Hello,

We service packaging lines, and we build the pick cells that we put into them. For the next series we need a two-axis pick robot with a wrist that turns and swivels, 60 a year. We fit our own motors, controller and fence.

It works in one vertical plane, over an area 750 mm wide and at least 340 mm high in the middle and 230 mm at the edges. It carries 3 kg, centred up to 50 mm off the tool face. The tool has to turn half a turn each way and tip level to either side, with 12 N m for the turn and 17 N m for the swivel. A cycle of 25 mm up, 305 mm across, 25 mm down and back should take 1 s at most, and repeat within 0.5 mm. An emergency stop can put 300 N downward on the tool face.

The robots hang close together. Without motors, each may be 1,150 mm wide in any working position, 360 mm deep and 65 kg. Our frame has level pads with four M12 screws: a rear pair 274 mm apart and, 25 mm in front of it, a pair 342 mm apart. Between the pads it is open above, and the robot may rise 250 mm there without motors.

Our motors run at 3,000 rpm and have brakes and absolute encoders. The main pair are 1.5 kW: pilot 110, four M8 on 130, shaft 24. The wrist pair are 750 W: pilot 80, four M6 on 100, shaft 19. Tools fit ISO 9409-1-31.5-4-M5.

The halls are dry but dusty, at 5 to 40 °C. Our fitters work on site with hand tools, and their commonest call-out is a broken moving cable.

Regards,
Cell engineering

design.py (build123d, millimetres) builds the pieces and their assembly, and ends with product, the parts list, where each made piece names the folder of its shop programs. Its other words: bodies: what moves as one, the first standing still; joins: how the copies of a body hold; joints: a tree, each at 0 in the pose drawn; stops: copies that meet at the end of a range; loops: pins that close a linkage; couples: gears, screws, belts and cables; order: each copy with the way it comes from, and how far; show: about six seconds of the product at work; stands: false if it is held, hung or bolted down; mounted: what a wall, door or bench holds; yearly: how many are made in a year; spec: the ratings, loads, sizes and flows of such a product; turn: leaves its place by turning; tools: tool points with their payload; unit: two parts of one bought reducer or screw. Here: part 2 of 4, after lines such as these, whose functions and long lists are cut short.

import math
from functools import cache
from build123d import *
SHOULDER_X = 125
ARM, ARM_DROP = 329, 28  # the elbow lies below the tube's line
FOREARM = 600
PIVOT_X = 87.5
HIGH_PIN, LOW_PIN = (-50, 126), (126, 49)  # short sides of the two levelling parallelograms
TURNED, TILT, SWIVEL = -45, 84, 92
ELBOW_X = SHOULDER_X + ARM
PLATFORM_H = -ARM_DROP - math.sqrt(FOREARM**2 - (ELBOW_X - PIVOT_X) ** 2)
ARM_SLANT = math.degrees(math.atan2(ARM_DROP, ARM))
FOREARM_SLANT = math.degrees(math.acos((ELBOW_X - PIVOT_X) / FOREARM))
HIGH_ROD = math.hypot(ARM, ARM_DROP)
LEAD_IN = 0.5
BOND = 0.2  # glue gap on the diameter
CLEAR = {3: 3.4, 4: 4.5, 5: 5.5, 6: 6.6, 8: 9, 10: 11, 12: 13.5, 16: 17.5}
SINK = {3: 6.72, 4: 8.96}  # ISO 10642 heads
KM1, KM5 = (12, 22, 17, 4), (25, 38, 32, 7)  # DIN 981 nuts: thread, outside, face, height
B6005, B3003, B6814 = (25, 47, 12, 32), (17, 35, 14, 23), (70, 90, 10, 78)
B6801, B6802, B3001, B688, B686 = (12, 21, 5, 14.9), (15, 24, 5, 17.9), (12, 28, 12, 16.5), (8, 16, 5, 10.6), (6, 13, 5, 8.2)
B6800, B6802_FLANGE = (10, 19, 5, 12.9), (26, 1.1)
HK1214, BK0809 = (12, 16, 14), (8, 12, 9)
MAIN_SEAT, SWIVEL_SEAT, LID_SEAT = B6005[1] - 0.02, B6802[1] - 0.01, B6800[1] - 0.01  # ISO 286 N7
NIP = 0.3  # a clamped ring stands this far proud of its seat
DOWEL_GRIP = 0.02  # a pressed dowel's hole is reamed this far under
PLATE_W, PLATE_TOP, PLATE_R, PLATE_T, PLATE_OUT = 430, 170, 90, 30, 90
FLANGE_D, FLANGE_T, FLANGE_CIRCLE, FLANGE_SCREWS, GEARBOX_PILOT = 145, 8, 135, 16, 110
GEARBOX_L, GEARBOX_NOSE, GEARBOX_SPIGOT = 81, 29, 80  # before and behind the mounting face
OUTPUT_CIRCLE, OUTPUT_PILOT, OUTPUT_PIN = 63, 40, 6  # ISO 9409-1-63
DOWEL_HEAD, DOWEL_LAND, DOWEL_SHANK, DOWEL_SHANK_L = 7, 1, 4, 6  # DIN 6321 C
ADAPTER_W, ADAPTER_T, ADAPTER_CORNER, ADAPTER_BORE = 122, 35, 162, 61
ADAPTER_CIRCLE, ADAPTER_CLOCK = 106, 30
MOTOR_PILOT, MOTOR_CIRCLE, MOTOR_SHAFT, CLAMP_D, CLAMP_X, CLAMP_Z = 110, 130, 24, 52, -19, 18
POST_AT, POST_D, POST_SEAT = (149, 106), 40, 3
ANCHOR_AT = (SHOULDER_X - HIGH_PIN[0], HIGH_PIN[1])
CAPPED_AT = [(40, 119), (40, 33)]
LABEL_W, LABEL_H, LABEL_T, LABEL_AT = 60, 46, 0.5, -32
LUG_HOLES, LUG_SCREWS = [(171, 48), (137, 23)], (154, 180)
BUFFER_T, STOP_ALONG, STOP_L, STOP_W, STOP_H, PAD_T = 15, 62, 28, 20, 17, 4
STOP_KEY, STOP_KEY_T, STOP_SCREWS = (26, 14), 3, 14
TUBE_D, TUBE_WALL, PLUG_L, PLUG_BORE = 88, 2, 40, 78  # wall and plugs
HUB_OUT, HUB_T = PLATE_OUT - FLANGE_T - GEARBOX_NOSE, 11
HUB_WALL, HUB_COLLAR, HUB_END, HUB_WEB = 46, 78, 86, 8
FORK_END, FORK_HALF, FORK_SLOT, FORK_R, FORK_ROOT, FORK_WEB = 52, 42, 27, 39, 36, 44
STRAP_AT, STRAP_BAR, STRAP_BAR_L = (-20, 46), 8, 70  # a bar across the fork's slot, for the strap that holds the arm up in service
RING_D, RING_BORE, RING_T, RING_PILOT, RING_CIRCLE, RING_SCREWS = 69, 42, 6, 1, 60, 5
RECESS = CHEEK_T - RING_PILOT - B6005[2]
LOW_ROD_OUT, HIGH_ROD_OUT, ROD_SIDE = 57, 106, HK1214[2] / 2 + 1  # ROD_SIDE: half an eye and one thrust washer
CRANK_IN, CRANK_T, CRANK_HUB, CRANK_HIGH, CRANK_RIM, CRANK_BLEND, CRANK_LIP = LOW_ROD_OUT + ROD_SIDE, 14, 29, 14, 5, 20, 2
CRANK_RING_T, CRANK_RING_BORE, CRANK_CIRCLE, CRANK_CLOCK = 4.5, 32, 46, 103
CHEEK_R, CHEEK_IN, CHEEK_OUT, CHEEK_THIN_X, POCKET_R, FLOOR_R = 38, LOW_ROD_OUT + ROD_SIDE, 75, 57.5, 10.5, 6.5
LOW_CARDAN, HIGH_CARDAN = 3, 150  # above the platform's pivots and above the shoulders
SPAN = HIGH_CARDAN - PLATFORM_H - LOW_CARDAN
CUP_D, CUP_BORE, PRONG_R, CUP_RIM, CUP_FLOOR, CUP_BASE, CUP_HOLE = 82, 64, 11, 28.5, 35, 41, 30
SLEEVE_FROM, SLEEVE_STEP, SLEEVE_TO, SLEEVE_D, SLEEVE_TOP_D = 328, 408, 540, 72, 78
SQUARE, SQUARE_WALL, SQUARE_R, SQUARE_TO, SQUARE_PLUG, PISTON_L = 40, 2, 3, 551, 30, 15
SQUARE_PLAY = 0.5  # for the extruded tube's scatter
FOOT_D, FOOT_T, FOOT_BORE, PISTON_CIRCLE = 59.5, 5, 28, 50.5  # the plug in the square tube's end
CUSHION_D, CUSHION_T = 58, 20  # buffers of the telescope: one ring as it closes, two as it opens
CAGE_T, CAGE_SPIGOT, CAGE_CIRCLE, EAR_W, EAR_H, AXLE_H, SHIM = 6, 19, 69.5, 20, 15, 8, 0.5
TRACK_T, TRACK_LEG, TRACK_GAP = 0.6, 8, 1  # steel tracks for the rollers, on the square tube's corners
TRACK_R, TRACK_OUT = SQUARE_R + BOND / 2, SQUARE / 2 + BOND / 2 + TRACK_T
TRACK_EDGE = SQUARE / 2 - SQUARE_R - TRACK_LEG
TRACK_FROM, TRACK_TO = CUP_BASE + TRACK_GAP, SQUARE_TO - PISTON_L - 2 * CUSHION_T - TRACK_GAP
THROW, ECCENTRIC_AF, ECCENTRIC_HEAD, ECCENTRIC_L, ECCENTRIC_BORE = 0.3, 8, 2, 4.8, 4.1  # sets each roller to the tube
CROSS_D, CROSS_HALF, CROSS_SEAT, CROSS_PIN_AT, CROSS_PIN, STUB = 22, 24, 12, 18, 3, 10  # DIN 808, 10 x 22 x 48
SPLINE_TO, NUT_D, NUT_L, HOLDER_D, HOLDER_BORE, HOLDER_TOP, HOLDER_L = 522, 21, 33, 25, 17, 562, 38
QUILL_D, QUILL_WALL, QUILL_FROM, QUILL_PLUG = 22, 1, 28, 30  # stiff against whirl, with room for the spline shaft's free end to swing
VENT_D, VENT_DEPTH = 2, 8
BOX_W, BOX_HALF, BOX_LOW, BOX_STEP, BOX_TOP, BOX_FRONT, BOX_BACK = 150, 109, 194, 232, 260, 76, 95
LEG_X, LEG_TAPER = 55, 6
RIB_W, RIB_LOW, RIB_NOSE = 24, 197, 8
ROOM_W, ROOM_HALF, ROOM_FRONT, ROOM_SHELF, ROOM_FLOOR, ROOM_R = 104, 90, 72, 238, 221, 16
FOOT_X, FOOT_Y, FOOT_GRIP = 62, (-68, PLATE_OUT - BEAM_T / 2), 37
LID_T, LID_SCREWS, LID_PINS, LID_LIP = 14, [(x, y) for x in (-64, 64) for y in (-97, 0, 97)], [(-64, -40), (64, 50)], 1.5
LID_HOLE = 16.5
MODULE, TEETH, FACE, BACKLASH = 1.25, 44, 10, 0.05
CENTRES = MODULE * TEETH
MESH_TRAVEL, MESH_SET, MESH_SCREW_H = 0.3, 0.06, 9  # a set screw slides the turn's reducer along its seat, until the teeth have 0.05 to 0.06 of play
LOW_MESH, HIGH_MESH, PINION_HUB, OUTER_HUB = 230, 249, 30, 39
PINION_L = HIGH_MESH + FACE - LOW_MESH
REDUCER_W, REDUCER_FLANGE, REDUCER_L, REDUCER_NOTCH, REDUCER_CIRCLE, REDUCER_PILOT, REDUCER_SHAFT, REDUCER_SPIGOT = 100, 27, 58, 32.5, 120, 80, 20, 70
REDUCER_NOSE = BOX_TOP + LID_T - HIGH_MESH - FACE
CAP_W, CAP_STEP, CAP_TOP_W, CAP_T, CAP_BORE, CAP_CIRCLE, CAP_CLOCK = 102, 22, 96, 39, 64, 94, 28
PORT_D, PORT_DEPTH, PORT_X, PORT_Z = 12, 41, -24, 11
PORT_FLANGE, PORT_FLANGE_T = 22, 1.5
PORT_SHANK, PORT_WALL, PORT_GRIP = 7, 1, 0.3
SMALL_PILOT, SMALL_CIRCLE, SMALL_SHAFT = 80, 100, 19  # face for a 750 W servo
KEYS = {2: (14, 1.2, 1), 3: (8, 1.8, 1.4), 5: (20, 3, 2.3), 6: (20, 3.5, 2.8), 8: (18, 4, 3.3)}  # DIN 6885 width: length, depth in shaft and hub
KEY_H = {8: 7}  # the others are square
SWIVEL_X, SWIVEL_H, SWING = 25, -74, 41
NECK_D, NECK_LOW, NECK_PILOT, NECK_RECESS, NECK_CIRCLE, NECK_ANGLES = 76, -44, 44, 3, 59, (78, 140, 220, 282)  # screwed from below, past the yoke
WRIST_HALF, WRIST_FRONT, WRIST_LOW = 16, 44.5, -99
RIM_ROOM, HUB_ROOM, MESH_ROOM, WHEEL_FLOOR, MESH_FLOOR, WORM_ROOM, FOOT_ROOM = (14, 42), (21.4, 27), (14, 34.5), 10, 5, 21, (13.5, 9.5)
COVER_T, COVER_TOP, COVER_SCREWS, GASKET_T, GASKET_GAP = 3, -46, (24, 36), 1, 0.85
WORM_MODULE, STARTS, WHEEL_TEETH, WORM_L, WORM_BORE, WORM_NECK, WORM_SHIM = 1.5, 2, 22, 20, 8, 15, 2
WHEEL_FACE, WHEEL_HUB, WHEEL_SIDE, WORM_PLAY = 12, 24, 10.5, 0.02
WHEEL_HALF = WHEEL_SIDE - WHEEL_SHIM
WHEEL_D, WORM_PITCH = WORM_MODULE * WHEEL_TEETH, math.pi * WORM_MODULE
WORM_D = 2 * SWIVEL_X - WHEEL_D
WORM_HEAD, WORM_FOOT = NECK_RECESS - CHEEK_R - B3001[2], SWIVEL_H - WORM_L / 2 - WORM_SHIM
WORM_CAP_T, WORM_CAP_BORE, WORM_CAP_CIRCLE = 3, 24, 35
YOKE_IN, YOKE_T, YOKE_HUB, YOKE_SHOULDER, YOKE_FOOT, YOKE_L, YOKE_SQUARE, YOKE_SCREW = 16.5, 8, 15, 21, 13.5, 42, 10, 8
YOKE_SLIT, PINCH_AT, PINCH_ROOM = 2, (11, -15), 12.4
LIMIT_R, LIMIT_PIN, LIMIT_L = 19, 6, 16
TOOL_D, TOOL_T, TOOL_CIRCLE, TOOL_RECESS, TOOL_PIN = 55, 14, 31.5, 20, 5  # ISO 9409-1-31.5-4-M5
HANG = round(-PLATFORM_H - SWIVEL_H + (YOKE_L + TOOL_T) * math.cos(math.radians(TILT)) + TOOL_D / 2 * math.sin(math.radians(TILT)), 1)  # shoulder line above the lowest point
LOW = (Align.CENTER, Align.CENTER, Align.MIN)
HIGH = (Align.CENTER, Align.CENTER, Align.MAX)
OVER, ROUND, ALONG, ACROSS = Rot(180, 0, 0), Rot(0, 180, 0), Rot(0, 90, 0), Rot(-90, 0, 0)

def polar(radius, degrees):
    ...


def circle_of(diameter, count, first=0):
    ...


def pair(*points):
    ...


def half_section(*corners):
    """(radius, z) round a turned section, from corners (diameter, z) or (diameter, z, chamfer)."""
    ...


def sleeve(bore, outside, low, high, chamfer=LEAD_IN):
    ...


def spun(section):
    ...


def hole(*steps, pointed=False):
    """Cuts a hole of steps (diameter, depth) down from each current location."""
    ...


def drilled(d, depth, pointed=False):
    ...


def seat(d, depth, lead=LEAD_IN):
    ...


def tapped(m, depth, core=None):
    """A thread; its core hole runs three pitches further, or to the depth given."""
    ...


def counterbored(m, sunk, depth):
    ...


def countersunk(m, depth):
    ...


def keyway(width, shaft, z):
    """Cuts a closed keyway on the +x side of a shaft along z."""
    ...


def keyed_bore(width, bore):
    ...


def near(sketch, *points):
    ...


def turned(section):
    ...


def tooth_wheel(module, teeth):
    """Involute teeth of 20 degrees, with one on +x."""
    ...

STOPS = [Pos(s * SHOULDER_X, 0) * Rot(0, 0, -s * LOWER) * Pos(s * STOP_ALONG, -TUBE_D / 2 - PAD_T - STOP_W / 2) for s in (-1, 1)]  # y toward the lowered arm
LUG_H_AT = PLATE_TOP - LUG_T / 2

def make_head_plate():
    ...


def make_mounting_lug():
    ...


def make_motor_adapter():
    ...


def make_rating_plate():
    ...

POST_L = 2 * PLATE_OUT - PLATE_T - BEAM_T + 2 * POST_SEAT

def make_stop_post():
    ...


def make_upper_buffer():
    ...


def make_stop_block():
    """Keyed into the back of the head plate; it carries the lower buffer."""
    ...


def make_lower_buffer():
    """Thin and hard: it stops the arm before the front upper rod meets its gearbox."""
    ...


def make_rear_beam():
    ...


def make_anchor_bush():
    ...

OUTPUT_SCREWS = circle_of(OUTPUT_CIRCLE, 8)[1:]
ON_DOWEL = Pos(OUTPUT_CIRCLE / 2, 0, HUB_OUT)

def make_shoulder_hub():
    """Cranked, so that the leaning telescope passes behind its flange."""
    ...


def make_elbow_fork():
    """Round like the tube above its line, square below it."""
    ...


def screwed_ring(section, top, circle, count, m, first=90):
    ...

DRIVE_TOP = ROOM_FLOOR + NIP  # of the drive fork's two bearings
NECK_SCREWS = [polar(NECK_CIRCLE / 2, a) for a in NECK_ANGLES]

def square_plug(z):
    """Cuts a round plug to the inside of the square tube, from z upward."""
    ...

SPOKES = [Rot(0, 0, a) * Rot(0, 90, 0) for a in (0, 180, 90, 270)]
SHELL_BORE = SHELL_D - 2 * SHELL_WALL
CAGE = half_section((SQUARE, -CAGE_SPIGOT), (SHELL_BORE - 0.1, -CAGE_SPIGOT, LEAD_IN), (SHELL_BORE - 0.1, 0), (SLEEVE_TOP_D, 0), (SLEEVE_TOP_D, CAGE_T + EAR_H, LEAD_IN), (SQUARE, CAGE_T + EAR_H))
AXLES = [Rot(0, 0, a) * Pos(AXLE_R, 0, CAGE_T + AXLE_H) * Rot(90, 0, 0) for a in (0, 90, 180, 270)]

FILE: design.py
def make_roller_cage():
    """The end of its spigot meets the buffers as the telescope opens."""
    with BuildPart() as cage:
        with BuildSketch(Plane.XZ):
            Polygon(*CAGE, align=None)
        revolve(axis=Axis.Z)
        with BuildSketch(Plane.XY.offset(CAGE_T)):
            Circle(SLEEVE_TOP_D)
            with PolarLocations(0, 2, 0, 180):
                Rectangle(2 * SLEEVE_TOP_D, EAR_W, mode=Mode.SUBTRACT)
        extrude(amount=EAR_H, mode=Mode.SUBTRACT)
        with BuildSketch():
            RectangleRounded(SQUARE + 3, SQUARE + 3, 4.5)
        extrude(amount=CAGE_T + EAR_H, both=True, mode=Mode.SUBTRACT)
        with Locations(*[axle * Pos(0, 0, EAR_W / 2) for axle in AXLES]):
            drilled(4, EAR_W)
        with Locations((0, 0, CAGE_T)), PolarLocations(CAGE_CIRCLE / 2, 4, 45):
            drilled(CLEAR[4], CAGE_T)
    return cage.part


ECCENTRIC = half_section((0, -ECCENTRIC_L), (B686[0] - 0.01, -ECCENTRIC_L, 0.2), (B686[0] - 0.01, 0), (9.4, 0), (9.4, ECCENTRIC_HEAD), (0, ECCENTRIC_HEAD))


def make_eccentric_bush():
    with BuildPart() as bush:
        with BuildSketch(Plane.XZ):
            Polygon(*ECCENTRIC, align=None)
        revolve(axis=Axis.Z)
        with BuildSketch():
            RegularPolygon(ECCENTRIC_AF / 2, 6, major_radius=False)
        extrude(amount=ECCENTRIC_L, both=True, mode=Mode.INTERSECT)
        with Locations((0, THROW, ECCENTRIC_HEAD)):
            drilled(ECCENTRIC_BORE, ECCENTRIC_HEAD + ECCENTRIC_L)
    return bush.part


PISTON_SCREWS = circle_of(PISTON_CIRCLE, 4)
PISTON = sleeve(SQUARE - 4, SHELL_BORE - 0.3, SQUARE_TO - PISTON_L, SQUARE_TO, 1)
TUBE_FOOT = half_section((FOOT_BORE, SQUARE_TO - SQUARE_PLUG), (50, SQUARE_TO - SQUARE_PLUG), (50, SQUARE_TO), (FOOT_D, SQUARE_TO), (FOOT_D, SQUARE_TO + FOOT_T, 0.3), (FOOT_BORE, SQUARE_TO + FOOT_T, 1))


def make_square_tube():
    with BuildPart() as tube:
        with BuildSketch(Plane.XY.offset(CUP_BASE)):
            RectangleRounded(SQUARE, SQUARE, SQUARE_R)
            RectangleRounded(SQUARE - 2 * SQUARE_WALL, SQUARE - 2 * SQUARE_WALL, SQUARE_R - SQUARE_WALL, mode=Mode.SUBTRACT)
        extrude(amount=SQUARE_TO - CUP_BASE)
    return tube.part


def make_roller_track():
    """An angle of spring-hard strip, bonded on with toughened epoxy; a roller runs on each leg."""
    with BuildPart() as track:
        with BuildSketch(Plane.XY.offset(TRACK_FROM)):
            RectangleRounded(2 * TRACK_OUT, 2 * TRACK_OUT, TRACK_R + TRACK_T)
            RectangleRounded(SQUARE + BOND, SQUARE + BOND, TRACK_R, mode=Mode.SUBTRACT)
            with Locations((TRACK_EDGE, TRACK_EDGE)):
                Rectangle(SQUARE, SQUARE, align=(Align.MIN, Align.MIN), mode=Mode.INTERSECT)
        extrude(amount=TRACK_TO - TRACK_FROM)
    return track.part


def make_tube_foot():
    """Bonded into the square tube; its flange takes the buffers' blows both ways."""
    with BuildPart() as foot:
        with BuildSketch(Plane.XZ):
            Polygon(*TUBE_FOOT, align=None)
        revolve(axis=Axis.Z)
        square_plug(SQUARE_TO - SQUARE_PLUG)
        with Locations(*[(x, y, SQUARE_TO + FOOT_T) for x, y in PISTON_SCREWS]):
            countersunk(3, FOOT_T)
    return foot.part


def make_piston():
    """It guides the square tube's end, and lies flat on the foot's flange."""
    with BuildPart() as piston:
        with BuildSketch(Plane.XZ):
            Polygon(*PISTON, align=None)
        revolve(axis=Axis.Z)
        with BuildSketch(Plane.XY.offset(SQUARE_TO)):
            RectangleRounded(SQUARE + SQUARE_PLAY, SQUARE + SQUARE_PLAY, SQUARE_R)
        extrude(amount=-PISTON_L, mode=Mode.SUBTRACT)
        with Locations(*[(x, y, SQUARE_TO) for x, y in PISTON_SCREWS]):
            tapped(3, 8.5)
    return piston.part


def make_closing_buffer():
    return make_tube(CUP_HOLE, CUSHION_D, CUSHION_T)


def make_opening_buffer():
    with BuildPart() as ring:
        with BuildSketch():
            Circle(CUSHION_D / 2)
            RectangleRounded(SQUARE - 1, SQUARE - 1, SQUARE_R, mode=Mode.SUBTRACT)  # stretched on
        extrude(amount=CUSHION_T)
    return ring.part


QUILL_PLUG_D, STUB_D = QUILL_D - 2 * QUILL_WALL - BOND, STUB - 0.02
HOLDER = half_section((HOLDER_BORE, -HOLDER_L - QUILL_PLUG), (QUILL_PLUG_D, -HOLDER_L - QUILL_PLUG, 0.3), (QUILL_PLUG_D, -HOLDER_L), (HOLDER_D, -HOLDER_L, 1), (HOLDER_D, 0, LEAD_IN), (NUT_D + 0.04, 0, LEAD_IN), (NUT_D + 0.04, -NUT_L), (HOLDER_BORE, -NUT_L))
QUILL_END = half_section((0, CROSS_SEAT), (STUB_D, CROSS_SEAT, LEAD_IN), (STUB_D, CROSS_HALF), (QUILL_D, CROSS_HALF), (QUILL_D, QUILL_FROM), (QUILL_PLUG_D, QUILL_FROM), (QUILL_PLUG_D, QUILL_FROM + QUILL_PLUG, LEAD_IN), (0, QUILL_FROM + QUILL_PLUG))


def cross_hole(z):
    with Locations(Pos(0, 0, z) * ACROSS):
        Cylinder(CROSS_PIN / 2, CROSS_D + 2, mode=Mode.SUBTRACT)


ON_VENT = Pos(HOLDER_D / 2, 0, -(NUT_L + HOLDER_L) / 2) * ALONG


def make_nut_holder():
    """A vent below the nut lets the quill breathe as the spline shaft plunges."""
    with BuildPart() as holder:
        with BuildSketch(Plane.XZ):
            Polygon(*HOLDER, align=None)
        revolve(axis=Axis.Z)
        with Locations(ON_VENT):
            drilled(VENT_D, VENT_DEPTH)
    return holder.part


def make_quill_end():
    with BuildPart() as end:
        with BuildSketch(Plane.XZ):
            Polygon(*QUILL_END, align=None)
        revolve(axis=Axis.Z)
        cross_hole(CROSS_PIN_AT)
    return end.part


# ================================================================ wrist drive
FEET = [(x, y) for x in (-FOOT_X, FOOT_X) for y in FOOT_Y]


def make_drive_housing():
    with BuildPart() as box:
        with BuildSketch(Plane.YZ):
            Polygon((-BOX_FRONT, PLATE_TOP), (BOX_BACK, PLATE_TOP), (BOX_BACK, BOX_STEP), (BOX_HALF, BOX_STEP), (BOX_HALF, BOX_TOP), (-BOX_HALF, BOX_TOP), (-BOX_HALF, BOX_STEP), (-BOX_FRONT, BOX_STEP), align=None)
        extrude(amount=BOX_W / 2, both=True)
        with BuildSketch(Plane.XY.offset(RIB_LOW)) as rib:
            with Locations((0, -BOX_FRONT)):
                Rectangle(3 * RIB_W, 10, align=(Align.CENTER, Align.MIN))
                Rectangle(RIB_W, BOX_HALF - BOX_FRONT, align=(Align.CENTER, Align.MAX))
            fillet(near(rib, (-RIB_W / 2, -BOX_FRONT), (RIB_W / 2, -BOX_FRONT)), 8)
        extrude(amount=BOX_STEP - RIB_LOW)
        fillet(box.edges().filter_by(Axis.X).sort_by_distance((0, -BOX_HALF, RIB_LOW))[0], RIB_NOSE)
        with BuildSketch(Plane.XZ):
            Polygon((BOX_W / 2 - LEG_TAPER, PLATE_TOP), (BOX_W / 2, PLATE_TOP), (BOX_W / 2, BOX_LOW), align=None)
            mirror(about=Plane.YZ)
        extrude(amount=BOX_HALF, both=True, mode=Mode.SUBTRACT)
        with Locations((0, 0, BOX_LOW)):
            Box(2 * LEG_X, 3 * BOX_HALF, BOX_LOW - PLATE_TOP, align=HIGH, mode=Mode.SUBTRACT)
        with BuildSketch(Plane.XY.offset(ROOM_SHELF)):
            RectangleRounded(ROOM_W, 2 * ROOM_HALF, ROOM_R)
        extrude(amount=BOX_TOP - ROOM_SHELF, mode=Mode.SUBTRACT)
        with BuildSketch(Plane.XY.offset(ROOM_FLOOR)):
            with Locations((0, (ROOM_HALF - ROOM_FRONT) / 2)):
                RectangleRounded(ROOM_W, ROOM_HALF + ROOM_FRONT, ROOM_R)
        extrude(amount=ROOM_SHELF - ROOM_FLOOR, mode=Mode.SUBTRACT)
        with Locations((0, 0, ROOM_FLOOR)):
            seat(B6005[1], 2 * B6005[2] - NIP)
            drilled(RING_BORE, ROOM_FLOOR - BOX_LOW)
            with PolarLocations(RING_CIRCLE / 2, RING_SCREWS, 90):
                tapped(4, 10)
        with Locations((0, 0, BOX_TOP)):
            with Locations(*FEET):
                counterbored(6, BOX_TOP - PLATE_TOP - FOOT_GRIP, BOX_TOP - PLATE_TOP)
            with Locations(*LID_SCREWS):
                tapped(6, 14)
            with Locations(*LID_PINS):
                drilled(6 - DOWEL_GRIP, 11, pointed=True)
    return box.part


ON_MESH_SCREW = Pos(0, BOX_HALF, MESH_SCREW_H) * ACROSS


def make_drive_lid():
    with BuildPart() as lid:
        Box(BOX_W, 2 * BOX_HALF, LID_T, align=LOW)
        with Locations((0, 0, LID_T)):
            seat(LID_SEAT, LID_T - LID_LIP)
            drilled(LID_HOLE, LID_T)
            with Locations((0, -CENTRES), (0, CENTRES - MESH_TRAVEL), (0, CENTRES + MESH_TRAVEL)):
                seat(REDUCER_PILOT, LID_T)
            with Locations((0, -CENTRES), (0, CENTRES)), PolarLocations(REDUCER_CIRCLE / 2, 4, 45):
                drilled(8, LID_T)
            with Locations(*LID_SCREWS):
                counterbored(6, 6.5, LID_T)
            with Locations(*LID_PINS):
                drilled(6.02, LID_T)
        with Locations(ON_MESH_SCREW):
            drilled(6, BOX_HALF - CENTRES - REDUCER_PILOT / 2 + 1)
    return lid.part


ON_PORT = Pos(PORT_X, -CAP_W / 2, PORT_Z) * Rot(90, 0, 0)


def make_wrist_adapter():
    with BuildPart() as adapter:
        with BuildSketch():
            RectangleRounded(CAP_W, CAP_W, 4)
        extrude(amount=CAP_STEP)
        with BuildSketch():
            RectangleRounded(CAP_TOP_W, CAP_TOP_W, 4)
        extrude(amount=CAP_T)
        with Locations(OVER):
            seat(REDUCER_SPIGOT, 4)
        with Locations((0, 0, CAP_T)):
            seat(SMALL_PILOT, 4)
            drilled(CAP_BORE, CAP_T)
            with PolarLocations(SMALL_CIRCLE / 2, 4, 45):
                tapped(6, 12)
            with PolarLocations(CAP_CIRCLE / 2, 4, CAP_CLOCK):
                counterbored(5, 14, CAP_T)
        with Locations(ON_PORT):  # for the key of the clamp screw
            drilled(PORT_D, PORT_DEPTH)
    return adapter.part


GEAR_TIP = MODULE * (TEETH + 2)


def gear_section(bore, hub, length):
    """Blank of a spur gear: teeth from z = 0, the hub above them."""
    behind = [(GEAR_TIP, FACE), (hub, FACE), (hub, length, hub / 20)] if length > FACE else [(GEAR_TIP, FACE)]
    return half_section((bore, 0, LEAD_IN), (GEAR_TIP, 0), *behind, (bore, length, LEAD_IN))


PINION, OUTER_GEAR, INNER_GEAR = (REDUCER_SHAFT, PINION_HUB, PINION_L, 6), (B6005[0] + 0.02, OUTER_HUB, LOW_MESH + FACE - DRIVE_TOP, 8), (STUB, 0, FACE, 3)


def spur_gear(bore, hub, length, key):
    with BuildPart() as gear:
        with BuildSketch(Plane.XZ):
            Polygon(*gear_section(bore, hub, length), align=None)
        revolve(axis=Axis.Z)
        with BuildSketch():
            Circle(GEAR_TIP)
            add(tooth_wheel(MODULE, TEETH), mode=Mode.SUBTRACT)
        extrude(amount=FACE, mode=Mode.SUBTRACT)
        keyed_bore(key, bore)
    return gear.part


def make_pinion():
    return spur_gear(*PINION)


def make_outer_gear():
    return spur_gear(*OUTER_GEAR)


def make_inner_gear():
    return spur_gear(*INNER_GEAR)


GEAR_SEAT, TOP_SEAT = HIGH_MESH - HIGH_CARDAN, BOX_TOP + LID_LIP - HIGH_CARDAN
SHAFT_END, INNER_KEY_AT = TOP_SEAT + B6800[2] - NIP, GEAR_SEAT + FACE / 2
GEAR_SHIMS = TOP_SEAT - GEAR_SEAT - FACE
INNER_NECK, INNER_SEAT = 11.8, B6800[0] - 0.01  # ISO 286 g6
FLOAT_SEAT, FLOAT_GAP = B6801[0] - 0.02, 0.8  # ISO 286 f6, greased: the shaft slides in the 6801, and its collar stays this far below the ring
COLLAR_TOP = CUP_FLOOR - FLOAT_GAP
INNER_SHAFT = half_section((0, CROSS_SEAT), (STUB_D, CROSS_SEAT, LEAD_IN), (STUB_D, CROSS_HALF), (14.5, CROSS_HALF), (14.5, COLLAR_TOP), (FLOAT_SEAT, COLLAR_TOP), (FLOAT_SEAT, CUP_FLOOR + 7), (INNER_NECK, CUP_FLOOR + 8), (INNER_NECK, GEAR_SEAT),
                           (INNER_SEAT, GEAR_SEAT), (INNER_SEAT, SHAFT_END, LEAD_IN), (0, SHAFT_END))


def make_inner_shaft():
    """Its end screw clamps gear, shims and top bearing in one stack. That bearing alone locates it; the lower one floats."""
    with BuildPart() as shaft:
        with BuildSketch(Plane.XZ):
            Polygon(*INNER_SHAFT, align=None)
        revolve(axis=Axis.Z)
        cross_hole(CROSS_PIN_AT)
        keyway(3, STUB, INNER_KEY_AT)
        with Locations((0, 0, SHAFT_END)):
            tapped(4, 8.5)
    return shaft.part


# ================================================================ wrist
NECK_FACE, NECK_TOP = -CHEEK_R - NIP, WORM_HEAD + B3001[2] - NIP
ON_SWIVEL = Pos(SWIVEL_X, 0, SWIVEL_H) * Rot(90, 0, 0)
ON_COVER = Pos(WRIST_FRONT, 0, SWIVEL_H) * Location(Plane.YZ)
FLANGE_AT = WHEEL_SIDE + B6802[2] - B6802_FLANGE[1]


def wheel_room():
    with BuildSketch() as room:
        RectangleRounded(*RIM_ROOM, 4.5)
        RectangleRounded(*HUB_ROOM, 4.5)
    return room.sketch


def make_wrist_housing():
    with BuildPart() as housing:
        with BuildSketch(Plane.XY.offset(WRIST_LOW)):
            Circle(WRIST_HALF)
            Rectangle(WRIST_FRONT, 2 * WRIST_HALF, align=(Align.MIN, Align.CENTER))
        extrude(amount=NECK_LOW - WRIST_LOW)
        with BuildSketch(Plane.XZ):  # room for the flange to swing past the worm
            with Locations((SWIVEL_X, SWIVEL_H)):
                Rectangle(2 * SWING, 2 * SWING, align=(Align.MAX, Align.MAX))
                Circle(SWING - 0.2, mode=Mode.SUBTRACT)
        extrude(amount=WRIST_HALF, both=True, mode=Mode.SUBTRACT)
        add(spun(half_section((0, NECK_LOW), (NECK_D, NECK_LOW), (NECK_D, NECK_FACE), (NECK_PILOT - 0.1, NECK_FACE), (NECK_PILOT - 0.1, NECK_TOP, LEAD_IN), (0, NECK_TOP))))
        with Locations((0, 0, NECK_TOP)):
            seat(B3001[1], NECK_TOP - WORM_HEAD)
            drilled(WORM_ROOM, NECK_TOP - WORM_FOOT)
            with PolarLocations(WORM_CAP_CIRCLE / 2, 4, 45):
                tapped(3, 5.5)
        with Locations((0, 0, WORM_FOOT)):
            drilled(B688[1], B688[2] + 0.3)  # this bearing floats; the upper one takes the thrust both ways
            drilled(*FOOT_ROOM)
        with Locations(*[Pos(x, y, NECK_LOW) * OVER for x, y in NECK_SCREWS]):
            countersunk(4, NECK_FACE - NECK_LOW)
        extrude(ON_COVER * wheel_room(), WHEEL_FLOOR - WRIST_FRONT, mode=Mode.SUBTRACT)
        with BuildSketch(ON_COVER), Locations((0, RIM_ROOM[1] / 2)):
            RectangleRounded(*MESH_ROOM, 4.5, align=(Align.CENTER, Align.MAX))
        extrude(amount=MESH_FLOOR - WRIST_FRONT, mode=Mode.SUBTRACT)
        with Locations(ON_COVER), GridLocations(*COVER_SCREWS, 2, 2):
            tapped(3, 7.5)
        with Locations(ON_SWIVEL * Pos(0, 0, WRIST_HALF), ON_SWIVEL * ROUND * Pos(0, 0, WRIST_HALF)):
            drilled(B6802_FLANGE[0] + 0.5, WRIST_HALF - FLANGE_AT)
            with Locations((0, 0, FLANGE_AT - WRIST_HALF)):
                seat(SWIVEL_SEAT, FLANGE_AT, lead=0.3)
            with Locations((0, LIMIT_R)):
                drilled(LIMIT_PIN - DOWEL_GRIP, WRIST_HALF)
    return housing.part


def cover_outline():
    with BuildSketch() as outline, Locations((0, (COVER_TOP + WRIST_LOW) / 2 - SWIVEL_H)):
        RectangleRounded(2 * WRIST_HALF, COVER_TOP - WRIST_LOW, 2)
    return outline.sketch


def make_wrist_cover():
    with BuildPart() as cover:
        extrude(cover_outline(), COVER_T)
        with Locations((0, 0, COVER_T)), GridLocations(*COVER_SCREWS, 2, 2):
            countersunk(3, COVER_T)
    return cover.part


def make_cover_gasket():
    with BuildPart() as gasket:
        extrude(cover_outline(), GASKET_T)
        extrude(wheel_room(), GASKET_T, mode=Mode.SUBTRACT)
        with Locations((0, 0, GASKET_T)), GridLocations(*COVER_SCREWS, 2, 2):
            drilled(CLEAR[3], GASKET_T)
    return gasket.part


WORM_CAP = sleeve(WORM_CAP_BORE, NECK_PILOT - 0.5, 0, WORM_CAP_T, 0.2)


def make_worm_cap():
    return screwed_ring(WORM_CAP, WORM_CAP_T, WORM_CAP_CIRCLE, 4, 3, 45)


WORM_NUT_AT, WORM_SHOULDER, WORM_END = WORM_HEAD + B3001[2], SWIVEL_H + WORM_L / 2 + WORM_SHIM, WORM_FOOT - B688[2] + NIP
WORM_RELIEF = (10.4, 1.5)
WORM_SEATS = ((WORM_BORE, WORM_END, WORM_SHOULDER), (B3001[0], WORM_HEAD, WORM_NUT_AT - WORM_RELIEF[1]))  # diameter, from, to


def worm_shaft_section(stock=0.0):
    (neck, relief), thread_end, top = WORM_RELIEF, WORM_NUT_AT + KM1[3] + 2, LOW_CARDAN - CROSS_SEAT
    return half_section((0, WORM_END), (WORM_BORE + stock, WORM_END, 0.3 + stock / 2), (WORM_BORE + stock, WORM_SHOULDER), (WORM_NECK, WORM_SHOULDER, 0.3), (WORM_NECK, WORM_HEAD, 0.3), (B3001[0] + stock, WORM_HEAD), (B3001[0] + stock, WORM_NUT_AT - relief),
                        (neck, WORM_NUT_AT - relief), (neck, WORM_NUT_AT), (KM1[0], WORM_NUT_AT), (KM1[0], thread_end, 0.7), (STUB_D, thread_end), (STUB_D, top, LEAD_IN), (0, top))


def make_worm_shaft():
    """A nut clamps its thrust bearing; an end screw clamps foot bearing, shims and worm."""
    with BuildPart() as shaft:
        with BuildSketch(Plane.XZ):
            Polygon(*worm_shaft_section(), align=None)
        revolve(axis=Axis.Z)
        keyway(2, WORM_BORE, SWIVEL_H)
        with Locations(Pos(0, 0, WORM_END) * OVER):
            tapped(4, 7.5)
        with Locations(Pos(0, 0, LOW_CARDAN - CROSS_PIN_AT) * ALONG):
            Cylinder(CROSS_PIN / 2, CROSS_D, mode=Mode.SUBTRACT)
    return shaft.part


JOURNAL_END, SQUARE_END, SQUARE_AF = WHEEL_SIDE + B6802[2] - 0.5, YOKE_IN + YOKE_T - NIP, YOKE_SQUARE - 0.02
SWIVEL_SHAFT = half_section((0, -SQUARE_END), (B6802[0], -SQUARE_END, 1), (B6802[0], SQUARE_END, 1), (0, SQUARE_END))


def make_swivel_shaft():
    """Its two end screws clamp yoke arms, inner rings, shims and wheel in one stack."""
    with BuildPart() as shaft:
        with BuildSketch(Plane.XZ):
            Polygon(*SWIVEL_SHAFT, align=None)
        revolve(axis=Axis.Z)
        with BuildSketch(Plane.XY.offset(JOURNAL_END), Plane.YX.offset(JOURNAL_END)):
            Circle(B6802[0])
            Rectangle(SQUARE_AF, SQUARE_AF, mode=Mode.SUBTRACT)
        extrude(amount=2 * YOKE_T, mode=Mode.SUBTRACT)
        keyway(5, B6802[0], 0)
        with Locations(Pos(0, 0, SQUARE_END), OVER * Pos(0, 0, SQUARE_END)):
            tapped(5, 10)
    return shaft.part


YOKE_BOSS = YOKE_IN - WHEEL_SIDE - B6802[2]
ON_PINCH = Pos(*PINCH_AT, YOKE_T / 2) * ALONG


def make_yoke_arm():
    """A screw across its slit pinches the shaft's square; its shoulders meet a limit pin at each end of the swivel."""
    edge = -LIMIT_PIN / 2 - LIMIT_R * math.sin(math.radians(SWIVEL - 90))
    with BuildPart() as arm:
        with BuildSketch() as side:
            Circle(YOKE_HUB)
            Polygon((YOKE_SHOULDER, edge), (-YOKE_SHOULDER, edge), (-YOKE_SHOULDER, -8), (-YOKE_FOOT, -YOKE_L), (YOKE_FOOT, -YOKE_L), (YOKE_SHOULDER, -8), align=None)
            fillet(near(side, (-YOKE_HUB, edge), (YOKE_HUB, edge)), 3)
            with Locations(PINCH_AT):
                RectangleRounded(YOKE_SHOULDER, PINCH_ROOM, 2.6, align=(Align.MIN, Align.CENTER), mode=Mode.SUBTRACT)
        extrude(amount=YOKE_T)
        Cylinder(B6802[3] / 2 - 0.2, YOKE_BOSS, align=HIGH)
        Box(YOKE_SQUARE, YOKE_SQUARE, 3 * YOKE_T, mode=Mode.SUBTRACT)
        Box(YOKE_SLIT, YOKE_L, 3 * YOKE_T, align=(Align.CENTER, Align.MAX, Align.CENTER), mode=Mode.SUBTRACT)
        with Locations(ON_PINCH):
            tapped(4, 22)
            drilled(CLEAR[4], PINCH_AT[0])
        with Locations(*[Pos(x, -YOKE_L, YOKE_T / 2) * Rot(90, 0, 0) for x in (-YOKE_SCREW, YOKE_SCREW)]):
            tapped(4, 10)
    return arm.part


TOOL_SCREWS = (2 * YOKE_SCREW, 2 * YOKE_IN + YOKE_T)
TOOL = half_section((12, -TOOL_T), (TOOL_D, -TOOL_T, LEAD_IN), (TOOL_D, 0, LEAD_IN), (TOOL_RECESS, 0, LEAD_IN), (TOOL_RECESS, -6), (12, -6))


def make_tool_flange():
    with BuildPart() as flange:
        with BuildSketch(Plane.XZ):
            Polygon(*TOOL, align=None)
        revolve(axis=Axis.Z)
        with PolarLocations(TOOL_CIRCLE / 2, 4, 45):
            drilled(5, TOOL_T)
        with Locations((TOOL_CIRCLE / 2, 0)):
            drilled(TOOL_PIN, 7, pointed=True)
        with GridLocations(*TOOL_SCREWS, 2, 2):
            counterbored(4, 4, TOOL_T)
    return flange.part


# ================================================================ bought parts
SCREW_HEADS = {3: (5.5, 2.5), 4: (7, 3), 5: (8.5, 4), 6: (10, 5), 8: (13, 6), 10: (16, 8), 16: (24, 14)}  # head, key


def screw(m, length, head, top, key, socket):
    tip = min(0.12 * m, 0.6)
    with BuildPart() as piece:
        with BuildSketch(Plane.XZ):
            Polygon(*half_section((0, -length), (m, -length, tip), *head, (0, top)), align=None)
        revolve(axis=Axis.Z)
        with BuildSketch(Plane.XY.offset(top)):
            RegularPolygon(key / 2, 6, major_radius=False)
        extrude(amount=-socket, mode=Mode.SUBTRACT)
    return piece.part


@cache
def make_cap_screw(m, length):
    head, key = SCREW_HEADS[m]
    return screw(m, length, [(m, 0), (head, 0), (head, m, 0.09 * m)], m, key, 0.55 * m)


@cache
def make_sunk_screw(m, length):
    return screw(m, length, [(m, (m - SINK[m]) / 2), (SINK[m], 0)], 0, {3: 2, 4: 2.5}[m], 0.44 * m)


@cache
def make_button_screw(m, length):
    head, top, key = {4: (7.6, 2.2, 2.5), 5: (9.5, 2.75, 3), 6: (10.5, 3.3, 4), 8: (14, 4.4, 5)}[m]
    return screw(m, length, [(m, 0), (head, 0), (head, 0.15 * top), (0.9 * head, 0.4 * top), (0.7 * head, 0.75 * top), (0.47 * head, top)], top, key, 0.6 * top)


def make_set_screw():
    return screw(6, 14, [(6, 0)], 0, 3, 3.5)


def make_thread_cap():
    return screw(8, 8, [(8, 0), (10, 0), (10, 0.6, 0.3)], 0.6, 4, 3)


def make_hexagon_bolt():
    with BuildPart() as bolt:
        with BuildSketch():
            RegularPolygon(16 / 2, 6, major_radius=False)
        extrude(amount=6.4)
        add(spun(half_section((0, 0), (19.4, 0, 1.7), (19.4, 6.4, 1.7), (0, 6.4))), mode=Mode.INTERSECT)
        add(spun(half_section((0, -20), (10, -20, 0.6), (10, 0), (0, 0))))
    return bolt.part


@cache
def make_bearing_nut(size):
    thread, outside, face, high = size
    slot = 0.1 * outside + 1
    with BuildPart() as nut:
        with BuildSketch(Plane.XZ):
            Polygon(*half_section((thread, 0), (face, 0), (outside, (outside - face) * 0.29), (outside, high, 0.3), (thread, high)), align=None)
        revolve(axis=Axis.Z)
        with PolarLocations(outside / 2, 4):
            Box(4, slot, high, align=LOW, mode=Mode.SUBTRACT)
    return nut.part


@cache
def make_tube(bore, outside, length):
    with BuildPart() as tube:
        with BuildSketch():
            Circle(outside / 2)
            Circle(bore / 2, mode=Mode.SUBTRACT)
        extrude(amount=length)
    return tube.part


@cache
def make_dowel(d, length):
    return turned(half_section((0, 0), (d, 0, d / 10), (d, length, d / 10), (0, length)))


def make_hub_dowel():
    """Its head slides into the gearbox's flange; flats relieve it toward the pilot and away from it."""
    head, land = OUTPUT_PIN - 0.01, DOWEL_LAND / 2  # ISO 286 g6
    waist = land + head / 2 * math.tan(math.radians(30))
    with BuildPart() as dowel:
        with BuildSketch(Plane.XZ):
            Polygon(*half_section((0, -DOWEL_SHANK_L), (DOWEL_SHANK, -DOWEL_SHANK_L, 0.4), (DOWEL_SHANK, 0), (head, 0), (head, DOWEL_HEAD, 0.8), (0, DOWEL_HEAD)), align=None)
        revolve(axis=Axis.Z)
        with BuildSketch():
            Polygon((land, -head / 2), (head, -head / 2), (head, head / 2), (land, head / 2), (waist, 0), align=None)
            mirror(about=Plane.YZ)
        extrude(amount=DOWEL_HEAD, mode=Mode.SUBTRACT)
    return dowel.part


@cache
def make_inner_ring(size):
    bore, _, width, outside = size
    return turned(half_section((bore, 0, 0.3), (outside, 0), (outside, width), (bore, width, 0.3)))


@cache
def make_outer_ring(size):
    """With its balls and seals."""
    _, outside, width, inner = size
    bore, seal = inner + 0.06, (inner + outside) / 2
    return turned(half_section((bore, 0.2), (seal, 0.2), (seal, 0), (outside, 0, 0.3), (outside, width, 0.3), (seal, width), (seal, width - 0.2), (bore, width - 0.2)))


def make_flanged_ring():
    """The outer ring of an F6802."""
    (flange, thick), width = B6802_FLANGE, B6802[2]
    with BuildPart() as ring:
        add(make_outer_ring(B6802))
        add(spun(half_section((B6802[1] - 1, width - thick), (flange, width - thick), (flange, width), (B6802[1] - 1, width))))
    return ring.part


def make_needle_bearing():
    """With a lip seal inside each end."""
    (bore, outside, width), seal = HK1214, HK1214[0] + 2.4
    return turned(half_section((bore + 0.02, 0.3), (seal, 0.3), (seal, 0), (outside, 0, 0.3), (outside, width, 0.3), (seal, width), (seal, width - 0.3), (bore + 0.02, width - 0.3)))


def make_closed_needle_bearing():
    """Its lip seal stands out at the open end."""
    bore, outside, length = BK0809
    return turned(half_section((0, 0), (outside, 0, 0.4), (outside, length - 1), (outside - 1.5, length - 1), (outside - 2, length), (bore + 0.015, length), (bore + 0.015, 1), (0, 1)))


# The worm set is a duplex one: its two flanks differ slightly in lead, so that shims moved from one end of the worm to the other
# set the play and take up wear. Both flanks are drawn with the mean lead
LEAD = STARTS * WORM_PITCH
WORM_TIP, WORM_ROOT = WORM_D + 2 * WORM_MODULE, WORM_D - 2.4 * WORM_MODULE
FLANK = math.tan(math.radians(20)) * math.hypot(1, LEAD / math.pi / WORM_D)
GROOVE_AT = (180 - TILT) * WHEEL_TEETH / 360 % 1 * WORM_PITCH  # a tooth of the wheel lies here


def thread_half(radius):
    """Half the thickness of the worm's thread."""
    return WORM_PITCH / 4 - (radius - WORM_D / 2) * FLANK

def make_worm():
    root, beyond = WORM_ROOT / 2, WORM_TIP / 2 + 0.2
    floor, mouth = (WORM_PITCH / 2 - thread_half(radius) for radius in (root, beyond))
    with BuildPart() as one_turn:
        with BuildSketch(Plane.XZ):
            Polygon((root, -floor), (beyond, -mouth), (beyond, mouth), (root, floor), align=None)
        sweep(path=Edge.make_helix(LEAD, LEAD, root), is_frenet=True)
    with BuildPart() as worm:
        with BuildSketch(Plane.XZ):
            Polygon(*half_section((0, -WORM_L / 2), (WORM_TIP, -WORM_L / 2, 1.5), (WORM_TIP, WORM_L / 2, 1.5), (0, WORM_L / 2)), align=None)
        revolve(axis=Axis.Z)
        for k in range(-5, 2):
            with Locations((0, 0, GROOVE_AT + k * WORM_PITCH)):
                add(one_turn.part, mode=Mode.SUBTRACT)
        keyed_bore(2, WORM_BORE + 0.01)
    return worm.part


def tooth_gap(z):
    """What the worm's thread sweeps out of the wheel in the plane z, as the two roll together."""
    tip = math.sqrt((WORM_D / 2 + 1.2 * WORM_MODULE) ** 2 - z * z)
    root, rim, flanks = SWIVEL_X - tip, WHEEL_D / 2 + 2 * WORM_MODULE, []
    for side in (-1, 1):
        points = []
        for share in (0.01, 0.06, 0.15, 0.28, 0.44, 0.62, 0.81, 1):
            radius, turns = root + share * (rim - root), []
            for k in range(200):
                near_axis = root + (radius - root) * k / 200
                out, past = SWIVEL_X - near_axis, math.sqrt(radius**2 - near_axis**2)
                along = side * (thread_half(math.hypot(out, z)) + WORM_PLAY / 2) + LEAD * math.atan2(z, out) / math.tau
                turns += [math.atan2(s * past, near_axis) - (s * past - along) / (WHEEL_D / 2) for s in (-1, 1)]
            points.append(Vector(*polar(radius, math.degrees(max(turns) if side > 0 else min(turns))), z))
        flanks.append(points)
    low, high = flanks
    return Wire([Edge.make_spline(low), Edge.make_line(low[-1], high[-1]), Edge.make_spline(high[::-1]), Edge.make_line(high[0], low[0])])


def make_worm_wheel():
    """Throated, so that it bears on the worm along a line."""
    gap = Solid.make_loft([tooth_gap(k * (WHEEL_FACE + 0.4) / 8) for k in range(-4, 5)])
    rim, half = WHEEL_D + 3 * WORM_MODULE, WHEEL_FACE / 2
    with BuildPart() as wheel:
        with BuildSketch(Plane.XZ):
            Polygon(*half_section((0, -WHEEL_HALF), (WHEEL_HUB, -WHEEL_HALF, 2), (WHEEL_HUB, -half), (rim, -half, 0.5), (rim, half, 0.5), (WHEEL_HUB, half), (WHEEL_HUB, WHEEL_HALF, 2), (0, WHEEL_HALF)), align=None)
            with Locations((SWIVEL_X, 0)):
                Circle(WORM_D / 2 - WORM_MODULE, mode=Mode.SUBTRACT)
        revolve(axis=Axis.Z)
        with PolarLocations(0, WHEEL_TEETH, 180 / WHEEL_TEETH):
            add(gap, mode=Mode.SUBTRACT)
        keyed_bore(5, B6802[0] + 0.01)
    return wheel.part


@cache
def make_key(width):
    with BuildPart() as key:
        with BuildSketch(Plane.YZ):
            SlotOverall(KEYS[width][0], width, rotation=90)
        extrude(amount=KEY_H.get(width, width))
    return key.part


def make_port_plug():
    """Pushed in by thumb: its hollow shank gives, and keeps dust out of the port."""
    grip, bore = PORT_D + PORT_GRIP, PORT_D - 2 * PORT_WALL
    with BuildPart() as plug:
        with BuildSketch(Plane.XZ):
            Polygon(*half_section((0, 0), (bore, 0), (bore, -PORT_SHANK), (grip, -PORT_SHANK, 0.7), (grip, 0), (PORT_FLANGE, 0), (PORT_FLANGE, PORT_FLANGE_T, 0.6), (0, PORT_FLANGE_T)), align=None)
        revolve(axis=Axis.Z)
    return plug.part


def make_spring_pin():
    with BuildPart() as pin:
        with BuildSketch(Plane.XZ):
            Polygon(*half_section((CROSS_PIN - 1.2, -10), (CROSS_PIN, -10, 0.3), (CROSS_PIN, 10, 0.3), (CROSS_PIN - 1.2, 10)), align=None)
        revolve(axis=Axis.Z)
        Box(CROSS_PIN, 0.36, 20, align=(Align.MIN, Align.CENTER, Align.CENTER), mode=Mode.SUBTRACT)
    return pin.part


def clamping_hub(outside, bore, low, high):
    """Adds a slit hub with its reducing sleeve; the slit points to -x."""
    add(spun(half_section((0, low), (outside, low), (outside, high, 0.6), (bore + 6, high), (bore + 6, high - 2), (bore + 5, high - 2), (bore + 5, high), (bore, high, 0.5), (bore, low + 2), (0, low + 2))))
    with Locations((0, 0, high)):
        Box(outside / 2, 1.5, 18, align=(Align.MAX, Align.CENTER, Align.MAX), mode=Mode.SUBTRACT)


def planets(orbit, sun, low, high):
    """Adds three planets, drawn to their pitch circles."""
    with Locations((0, 0, low)), PolarLocations(orbit, 3):
        Cylinder(orbit - sun / 2 - 0.2, high - low, align=LOW)


def make_gearbox_case():
    with BuildPart() as case:
        with BuildSketch(Plane.XZ):
            Polygon(*half_section((80.2, 5 - GEARBOX_NOSE), (100, 5 - GEARBOX_NOSE, 1), (100, -12), (GEARBOX_PILOT - 0.02, -12, 1), (GEARBOX_PILOT - 0.02, 0), (FLANGE_D, 0), (FLANGE_D, FLANGE_T, 0.6), (100, FLANGE_T), (100, 52), (120, 62),
                                  (120, GEARBOX_L, 1), (GEARBOX_SPIGOT - 0.03, GEARBOX_L), (GEARBOX_SPIGOT - 0.03, GEARBOX_L + 3, 0.5), (35.1, GEARBOX_L + 3), (35.1, 62), (84, 62), (84, 8), (80.2, 8)), align=None)
        revolve(axis=Axis.Z)
        with Locations((0, 0, FLANGE_T)), PolarLocations(FLANGE_CIRCLE / 2, FLANGE_SCREWS):
            drilled(CLEAR[5], FLANGE_T)
        with Locations((0, 0, GEARBOX_L)), PolarLocations(ADAPTER_CIRCLE / 2, 4, ADAPTER_CLOCK):
            drilled(6, 14)
    return case.part


def make_gearbox_output():
    """Flange and carriers with the planets of both stages."""
    with BuildPart() as output:
        with BuildSketch(Plane.XZ):
            Polygon(*half_section((OUTPUT_PILOT, -GEARBOX_NOSE, 0.5), (84, -GEARBOX_NOSE, 0.5), (84, 4.9 - GEARBOX_NOSE), (80, 4.9 - GEARBOX_NOSE), (80, 8.1), (83, 8.1), (83, 14), (0, 14), (0, 6 - GEARBOX_NOSE), (OUTPUT_PILOT, 6 - GEARBOX_NOSE)), align=None)
        revolve(axis=Axis.Z)
        planets(26, 21, 14, 34)
        add(spun(sleeve(22, 78, 34, 42)))
        planets(25, 17, 42, 57)
        with Locations(OVER * Pos(0, 0, GEARBOX_NOSE)):
            with Locations(*OUTPUT_SCREWS):
                drilled(6, 13)
            with Locations((OUTPUT_CIRCLE / 2, 0)):
                seat(OUTPUT_PIN, DOWEL_HEAD + 1)
    return output.part


def make_gearbox_input():
    with BuildPart() as shaft:
        add(spun(half_section((0, 15), (17, 15), (17, 59), (40, 59), (40, 61.9), (35, 61.9), (35, GEARBOX_L + 3.1), (0, GEARBOX_L + 3.1))))
        clamping_hub(CLAMP_D, MOTOR_SHAFT, GEARBOX_L + 3.1, GEARBOX_L + ADAPTER_T - 7)
        with Locations((0, 0, GEARBOX_L + 7)):
            drilled(MOTOR_SHAFT, 24)
        with Locations(Pos(CLAMP_X, 0, GEARBOX_L + CLAMP_Z) * Rot(90, 0, 0)):
            Cylinder(3, 20)
    return shaft.part


def make_reducer_case():
    with BuildPart() as case:
        with BuildSketch():
            RectangleRounded(REDUCER_W, REDUCER_W, 3)
        extrude(amount=REDUCER_L)
        with BuildSketch(Plane.XY.offset(REDUCER_FLANGE)):
            with GridLocations(2 * REDUCER_NOTCH + 30, 2 * REDUCER_NOTCH + 30, 2, 2):
                RectangleRounded(30, 30, 8)
        extrude(amount=REDUCER_L, mode=Mode.SUBTRACT)
        add(spun(half_section((0, -10), (REDUCER_PILOT - 0.03, -10, 0.5), (REDUCER_PILOT - 0.03, 0), (0, 0))))
        with Locations((0, 0, REDUCER_L)):
            Cylinder(REDUCER_SPIGOT / 2 - 0.015, 3, align=LOW)
            with PolarLocations(CAP_CIRCLE / 2, 4, CAP_CLOCK):
                drilled(5, 12)
        with Locations((0, 0, REDUCER_L + 3)):
            hole((30.1, 0), (30.1, 13), (70, 13), (70, 42), (40.1, 42), (40.1, REDUCER_L + 13))
        with Locations((0, 0, REDUCER_FLANGE)), PolarLocations(REDUCER_CIRCLE / 2, 4, 45):
            drilled(CLEAR[8], REDUCER_FLANGE)
    return case.part


REDUCER_END = 0.2 - REDUCER_NOSE - PINION_L
REDUCER_KEY_AT = -REDUCER_NOSE - PINION_L / 2


def make_reducer_output():
    with BuildPart() as output:
        with BuildSketch(Plane.XZ):
            Polygon(*half_section((0, REDUCER_END), (REDUCER_SHAFT - 0.01, REDUCER_END, 0.5), (REDUCER_SHAFT - 0.01, -REDUCER_NOSE), (28, -REDUCER_NOSE), (28, -12), (44, -12), (44, -10.1), (40, -10.1), (40, 19.1), (66, 19.1), (66, 27), (0, 27)), align=None)
        revolve(axis=Axis.Z)
        planets(20.5, 13, 27, 43)
        keyway(6, REDUCER_SHAFT, REDUCER_KEY_AT)
        with Locations(Pos(0, 0, REDUCER_END) * OVER):
            drilled(6, 13)
    return output.part


def make_reducer_input():
    with BuildPart() as shaft:
        add(spun(half_section((0, 28), (13, 28), (13, 45), (36, 45), (36, 47.9), (30, 47.9), (30, REDUCER_L + 3.1), (0, REDUCER_L + 3.1))))
        clamping_hub(56, SMALL_SHAFT, REDUCER_L + 3.1, REDUCER_L + 24)
        with Locations((0, 0, REDUCER_L + 6)):
            drilled(SMALL_SHAFT, 9)
        with Locations(Pos(PORT_X + 3, 0, REDUCER_L + PORT_Z) * Rot(90, 0, 0)):
            Cylinder(2.5, 20)
    return shaft.part


def make_joint_yoke():
    with BuildPart() as yoke:
        with BuildSketch(Plane.YZ):
            with Locations((0, CROSS_SEAT / 2)):
                SlotCenterToCenter(CROSS_SEAT, 10, rotation=90)
            Circle(2.55, mode=Mode.SUBTRACT)
        extrude(amount=10, both=True)
        Box(12.4, CROSS_D, 2 * CROSS_HALF, mode=Mode.SUBTRACT)
        Cylinder(CROSS_D / 2, 2 * CROSS_HALF, mode=Mode.INTERSECT)
        add(spun(sleeve(STUB, CROSS_D, CROSS_SEAT, CROSS_HALF)))
        cross_hole(CROSS_PIN_AT)
    return yoke.part


def make_joint_cross():
    with BuildPart() as cross:
        Box(12.3, 12.3, 8)
        Cylinder(2.5, 19.6, rotation=(0, 90, 0))
        Cylinder(2.5, 19.6, rotation=(90, 0, 0))
    return cross.part


def spline(d):
    with BuildSketch() as section:
        Circle(d / 2)
        with Locations((STUB / 2, 0), (-STUB / 2, 0)):
            Circle(1.2 - (d - STUB) / 2, mode=Mode.SUBTRACT)
    return section.sketch


def make_spline_shaft():
    with BuildPart() as shaft:
        extrude(Pos(0, 0, CROSS_SEAT) * spline(STUB_D), SPLINE_TO - CROSS_SEAT)
        cross_hole(CROSS_PIN_AT)
    return shaft.part


def make_spline_nut():
    with BuildPart() as nut:
        Cylinder(NUT_D / 2, NUT_L, align=HIGH)
        extrude(spline(STUB + 0.06), -NUT_L, mode=Mode.SUBTRACT)
    return nut.part


# ================================================================ where everything stands
ABOVE = Pos(0, 0, HANG)
SIDE = ABOVE * Rot(90, 0, 0)  # x to the right, y up, z to the front
PLATE = SIDE * Pos(0, 0, PLATE_OUT)
GEARBOXES = [PLATE * Pos(x, 0, -FLANGE_T) for x in (-SHOULDER_X, SHOULDER_X)]
ARMS = [SIDE * Pos(-SHOULDER_X, 0) * Rot(0, 0, 180), SIDE * Pos(SHOULDER_X, 0)]
OUTPUTS = [arm * Pos(0, 0, PLATE_OUT - FLANGE_T) for arm in ARMS]
ELBOWS = [SIDE * hand * Pos(ELBOW_X, -ARM_DROP) for hand in (ROUND, Pos())]
LEFT_ELBOW = SIDE * Pos(-ELBOW_X, -ARM_DROP)
FOREARMS = [SIDE * hand * Pos(-ELBOW_X, -ARM_DROP) * Rot(0, 0, -FOREARM_SLANT) for hand in (Pos(), ROUND)]
PLATFORM = SIDE * Pos(0, PLATFORM_H)
PIVOTS = [PLATFORM * Pos(x, 0) for x in (-PIVOT_X, PIVOT_X)]
FACES = (Pos(), ROUND)  # front, rear
NESTS = [pin * face * Pos(0, 0, FORK_HALF) for pin in (LEFT_ELBOW, ELBOWS[1]) for face in FACES] + [pin * face * Pos(0, 0, CHEEK_OUT) for pin in PIVOTS for face in FACES]
CRANK_FACES = [LEFT_ELBOW * Pos(0, 0, CRANK_IN + CRANK_T), LEFT_ELBOW * Pos(0, 0, -CRANK_IN - CRANK_T) * Rot(0, 0, 2 * CRANK_CLOCK) * OVER]
RODS = [(LEFT_ELBOW * Pos(*HIGH_PIN, s * HIGH_ROD_OUT) * Rot(0, 0, ARM_SLANT), HIGH_ROD) for s in (1, -1)] + [(LEFT_ELBOW * Pos(*LOW_PIN, s * LOW_ROD_OUT) * Rot(0, 0, -FOREARM_SLANT) * OVER, FOREARM) for s in (1, -1)]
ROD_ENDS = [place for start, length in RODS for place in (start, start * Pos(length, 0) * ROUND)]
ROD_EYES = [start * Pos(x, 0) * (Pos(), OVER)[k % 2] for k, (start, length) in enumerate(RODS) for x in (0, length)]  # z toward the bolt's head
WRIST = ABOVE * Pos(0, 0, PLATFORM_H) * Rot(0, 0, TURNED)
FOOT_CARDAN, HEAD_CARDAN = WRIST * Pos(0, 0, LOW_CARDAN), WRIST * Pos(0, 0, LOW_CARDAN + SPAN)
QUARTER = Rot(0, 0, 90)
FORKS = [FOOT_CARDAN * QUARTER * OVER, FOOT_CARDAN, HEAD_CARDAN * OVER, HEAD_CARDAN * QUARTER]  # wrist, lower, upper, drive: the middle two in phase
TRUNNIONS = [fork * spoke for fork in FORKS for spoke in SPOKES[:2]]
CAGE_AT = FOOT_CARDAN * Pos(0, 0, SLEEVE_TO)
ROLLERS = [CAGE_AT * axle * face * Pos(0, -THROW, EAR_W / 2 + SHIM) for axle in AXLES for face in FACES]
TRACKS = [FORKS[2] * Rot(0, 0, a) for a in (0, 90, 180, 270)]
ROOM = ABOVE * Pos(0, 0, DRIVE_TOP)
LID = ABOVE * Pos(0, 0, BOX_TOP)
REDUCER_SEATS = [LID * Rot(0, 0, a) * Pos(0, -CENTRES, LID_T) for a in (0, 180)]  # swivel in front, turn behind
REDUCERS = [REDUCER_SEATS[0], REDUCER_SEATS[1] * Pos(0, MESH_SET)]
YOKE = WRIST * ON_SWIVEL * Rot(0, 0, TILT)
TOOL_FACE = YOKE * Pos(0, -YOKE_L - TOOL_T) * Rot(90, 0, 0)
UNDER_FLOOR = ABOVE * Pos(0, 0, PLATFORM_H + NECK_FACE) * OVER
MAIN_BEARINGS = [nest * Pos(0, 0, -RECESS - B6005[2]) for nest in NESTS] + [ROOM * Pos(0, 0, -k * B6005[2]) for k in (2, 1)]
SWIVEL_BEARINGS = [YOKE * face * Pos(0, 0, WHEEL_SIDE) for face in FACES]
YOKE_ARMS = [YOKE * face * Pos(0, 0, YOKE_IN) for face in FACES]
STOP_BLOCKS = [PLATE * Pos(0, 0, -PLATE_T) * stop for stop in STOPS]
CRANK_BUSHES = [LEFT_ELBOW * Pos(*HIGH_PIN) * face * Pos(0, 0, CRANK_IN + CRANK_T) for face in FACES]
WORM_TOP, WORM_TOE = WRIST * Pos(0, 0, WORM_NUT_AT), WRIST * Pos(0, 0, WORM_FOOT - B688[2])
COVER = WRIST * ON_COVER * Pos(0, 0, GASKET_GAP)


def on_circle(places, diameter, count, first, z):
    return [place * Pos(x, y, z) for place in places for x, y in circle_of(diameter, count, first)]


def on_grid(place, size, z):
    return [place * Pos(s * size[0] / 2, t * size[1] / 2, z) for s in (-1, 1) for t in (-1, 1)]


def each(piece, places):
    return [place * piece for place in places]


def keyed(place, width, shaft, z):
    return place * Pos(shaft / 2 - KEYS[width][1], 0, z) * make_key(width)


if __name__ == "__main__":
    assembly = Compound(children=[
        PLATE * make_head_plate(),  # Head plate-1
        *each(make_mounting_lug(), [PLATE * Pos(0, LUG_H_AT) * Rot(0, 0, a) * Rot(90, 0, 0) for a in (180, 0)]),  # Mounting lug
        *each(make_cap_screw(10, 50), [PLATE * Pos(x, y, -PLATE_T) * OVER for x, y in pair(*[(x, LUG_H_AT) for x in LUG_SCREWS])]),  # Lug screw
        PLATE * Pos(0, LABEL_AT) * make_rating_plate(),  # Rating plate-1
        *each(make_thread_cap(), [PLATE * Pos(x, y) for x, y in pair(*CAPPED_AT)]),  # Thread cap
        *each(make_anchor_bush(), [PLATE * Pos(x, y) for x, y in pair(ANCHOR_AT)] + [SIDE * Pos(-ANCHOR_AT[0], ANCHOR_AT[1], -PLATE_OUT) * OVER]),  # Anchor bush
        *each(make_stop_post(), [PLATE * Pos(x, y, POST_SEAT - PLATE_T - POST_L) for x, y in pair(POST_AT)]),  # Stop post
        *each(make_cap_screw(16, 35), [PLATE * Pos(x, y, -16.5) for x, y in pair(POST_AT)]),  # Post screw
        *each(make_upper_buffer(), [SIDE * Pos(x, y, -BUFFER_T / 2) for x, y in pair(POST_AT)]),  # Upper buffer
        *each(make_stop_block(), STOP_BLOCKS),  # Stop block
        *each(make_cap_screw(6, 25), [block * Pos(s * STOP_SCREWS / 2, 0, 6.5 - STOP_H) * OVER for block in STOP_BLOCKS for s in (-1, 1)]),  # Stop screw
        *each(make_lower_buffer(), [block * Pos(0, STOP_W / 2, -(STOP_H + 1) / 2) * ACROSS for block in STOP_BLOCKS]),  # Lower buffer
        SIDE * Pos(0, 0, -PLATE_OUT) * make_rear_beam(),  # Rear beam-1
        *each(make_cap_screw(10, 30), [SIDE * Pos(x, y, -PLATE_OUT) * OVER for x, y in pair(POST_AT)]),  # Beam screw
        *each(make_gearbox_case(), GEARBOXES),  # Gearbox case
        *each(make_gearbox_output(), OUTPUTS),  # Gearbox output
        *each(make_gearbox_input(), GEARBOXES),  # Gearbox input
        *each(make_cap_screw(5, 20), on_circle(GEARBOXES, FLANGE_CIRCLE, FLANGE_SCREWS, 0, FLANGE_T)),  # Gearbox screw
        *each(make_motor_adapter(), [box * Pos(0, 0, GEARBOX_L) for box in GEARBOXES]),  # Motor adapter
        *each(make_cap_screw(6, 30), on_circle(GEARBOXES, ADAPTER_CIRCLE, 4, ADAPTER_CLOCK, GEARBOX_L + ADAPTER_T - 17)),  # Adapter screw
        *each(make_hub_dowel(), [arm * ON_DOWEL for arm in ARMS]),  # Hub dowel
        *each(make_shoulder_hub(), ARMS),  # Shoulder hub
        *each(make_cap_screw(6, 16), [arm * Pos(x, y, HUB_OUT - HUB_T + 6) * OVER for arm in ARMS for x, y in OUTPUT_SCREWS]),  # Hub screw
        *each(make_tube(TUBE_D - 2 * TUBE_WALL, TUBE_D, ARM - HUB_END - FORK_END), [arm * Pos(HUB_END, 0) * ALONG for arm in ARMS]),  # Arm tube
        *each(make_elbow_fork(), ELBOWS),  # Elbow fork
        *each(make_dowel(STRAP_BAR, STRAP_BAR_L), [elbow * Pos(*STRAP_AT, -STRAP_BAR_L / 2) for elbow in ELBOWS]),  # Strap bar
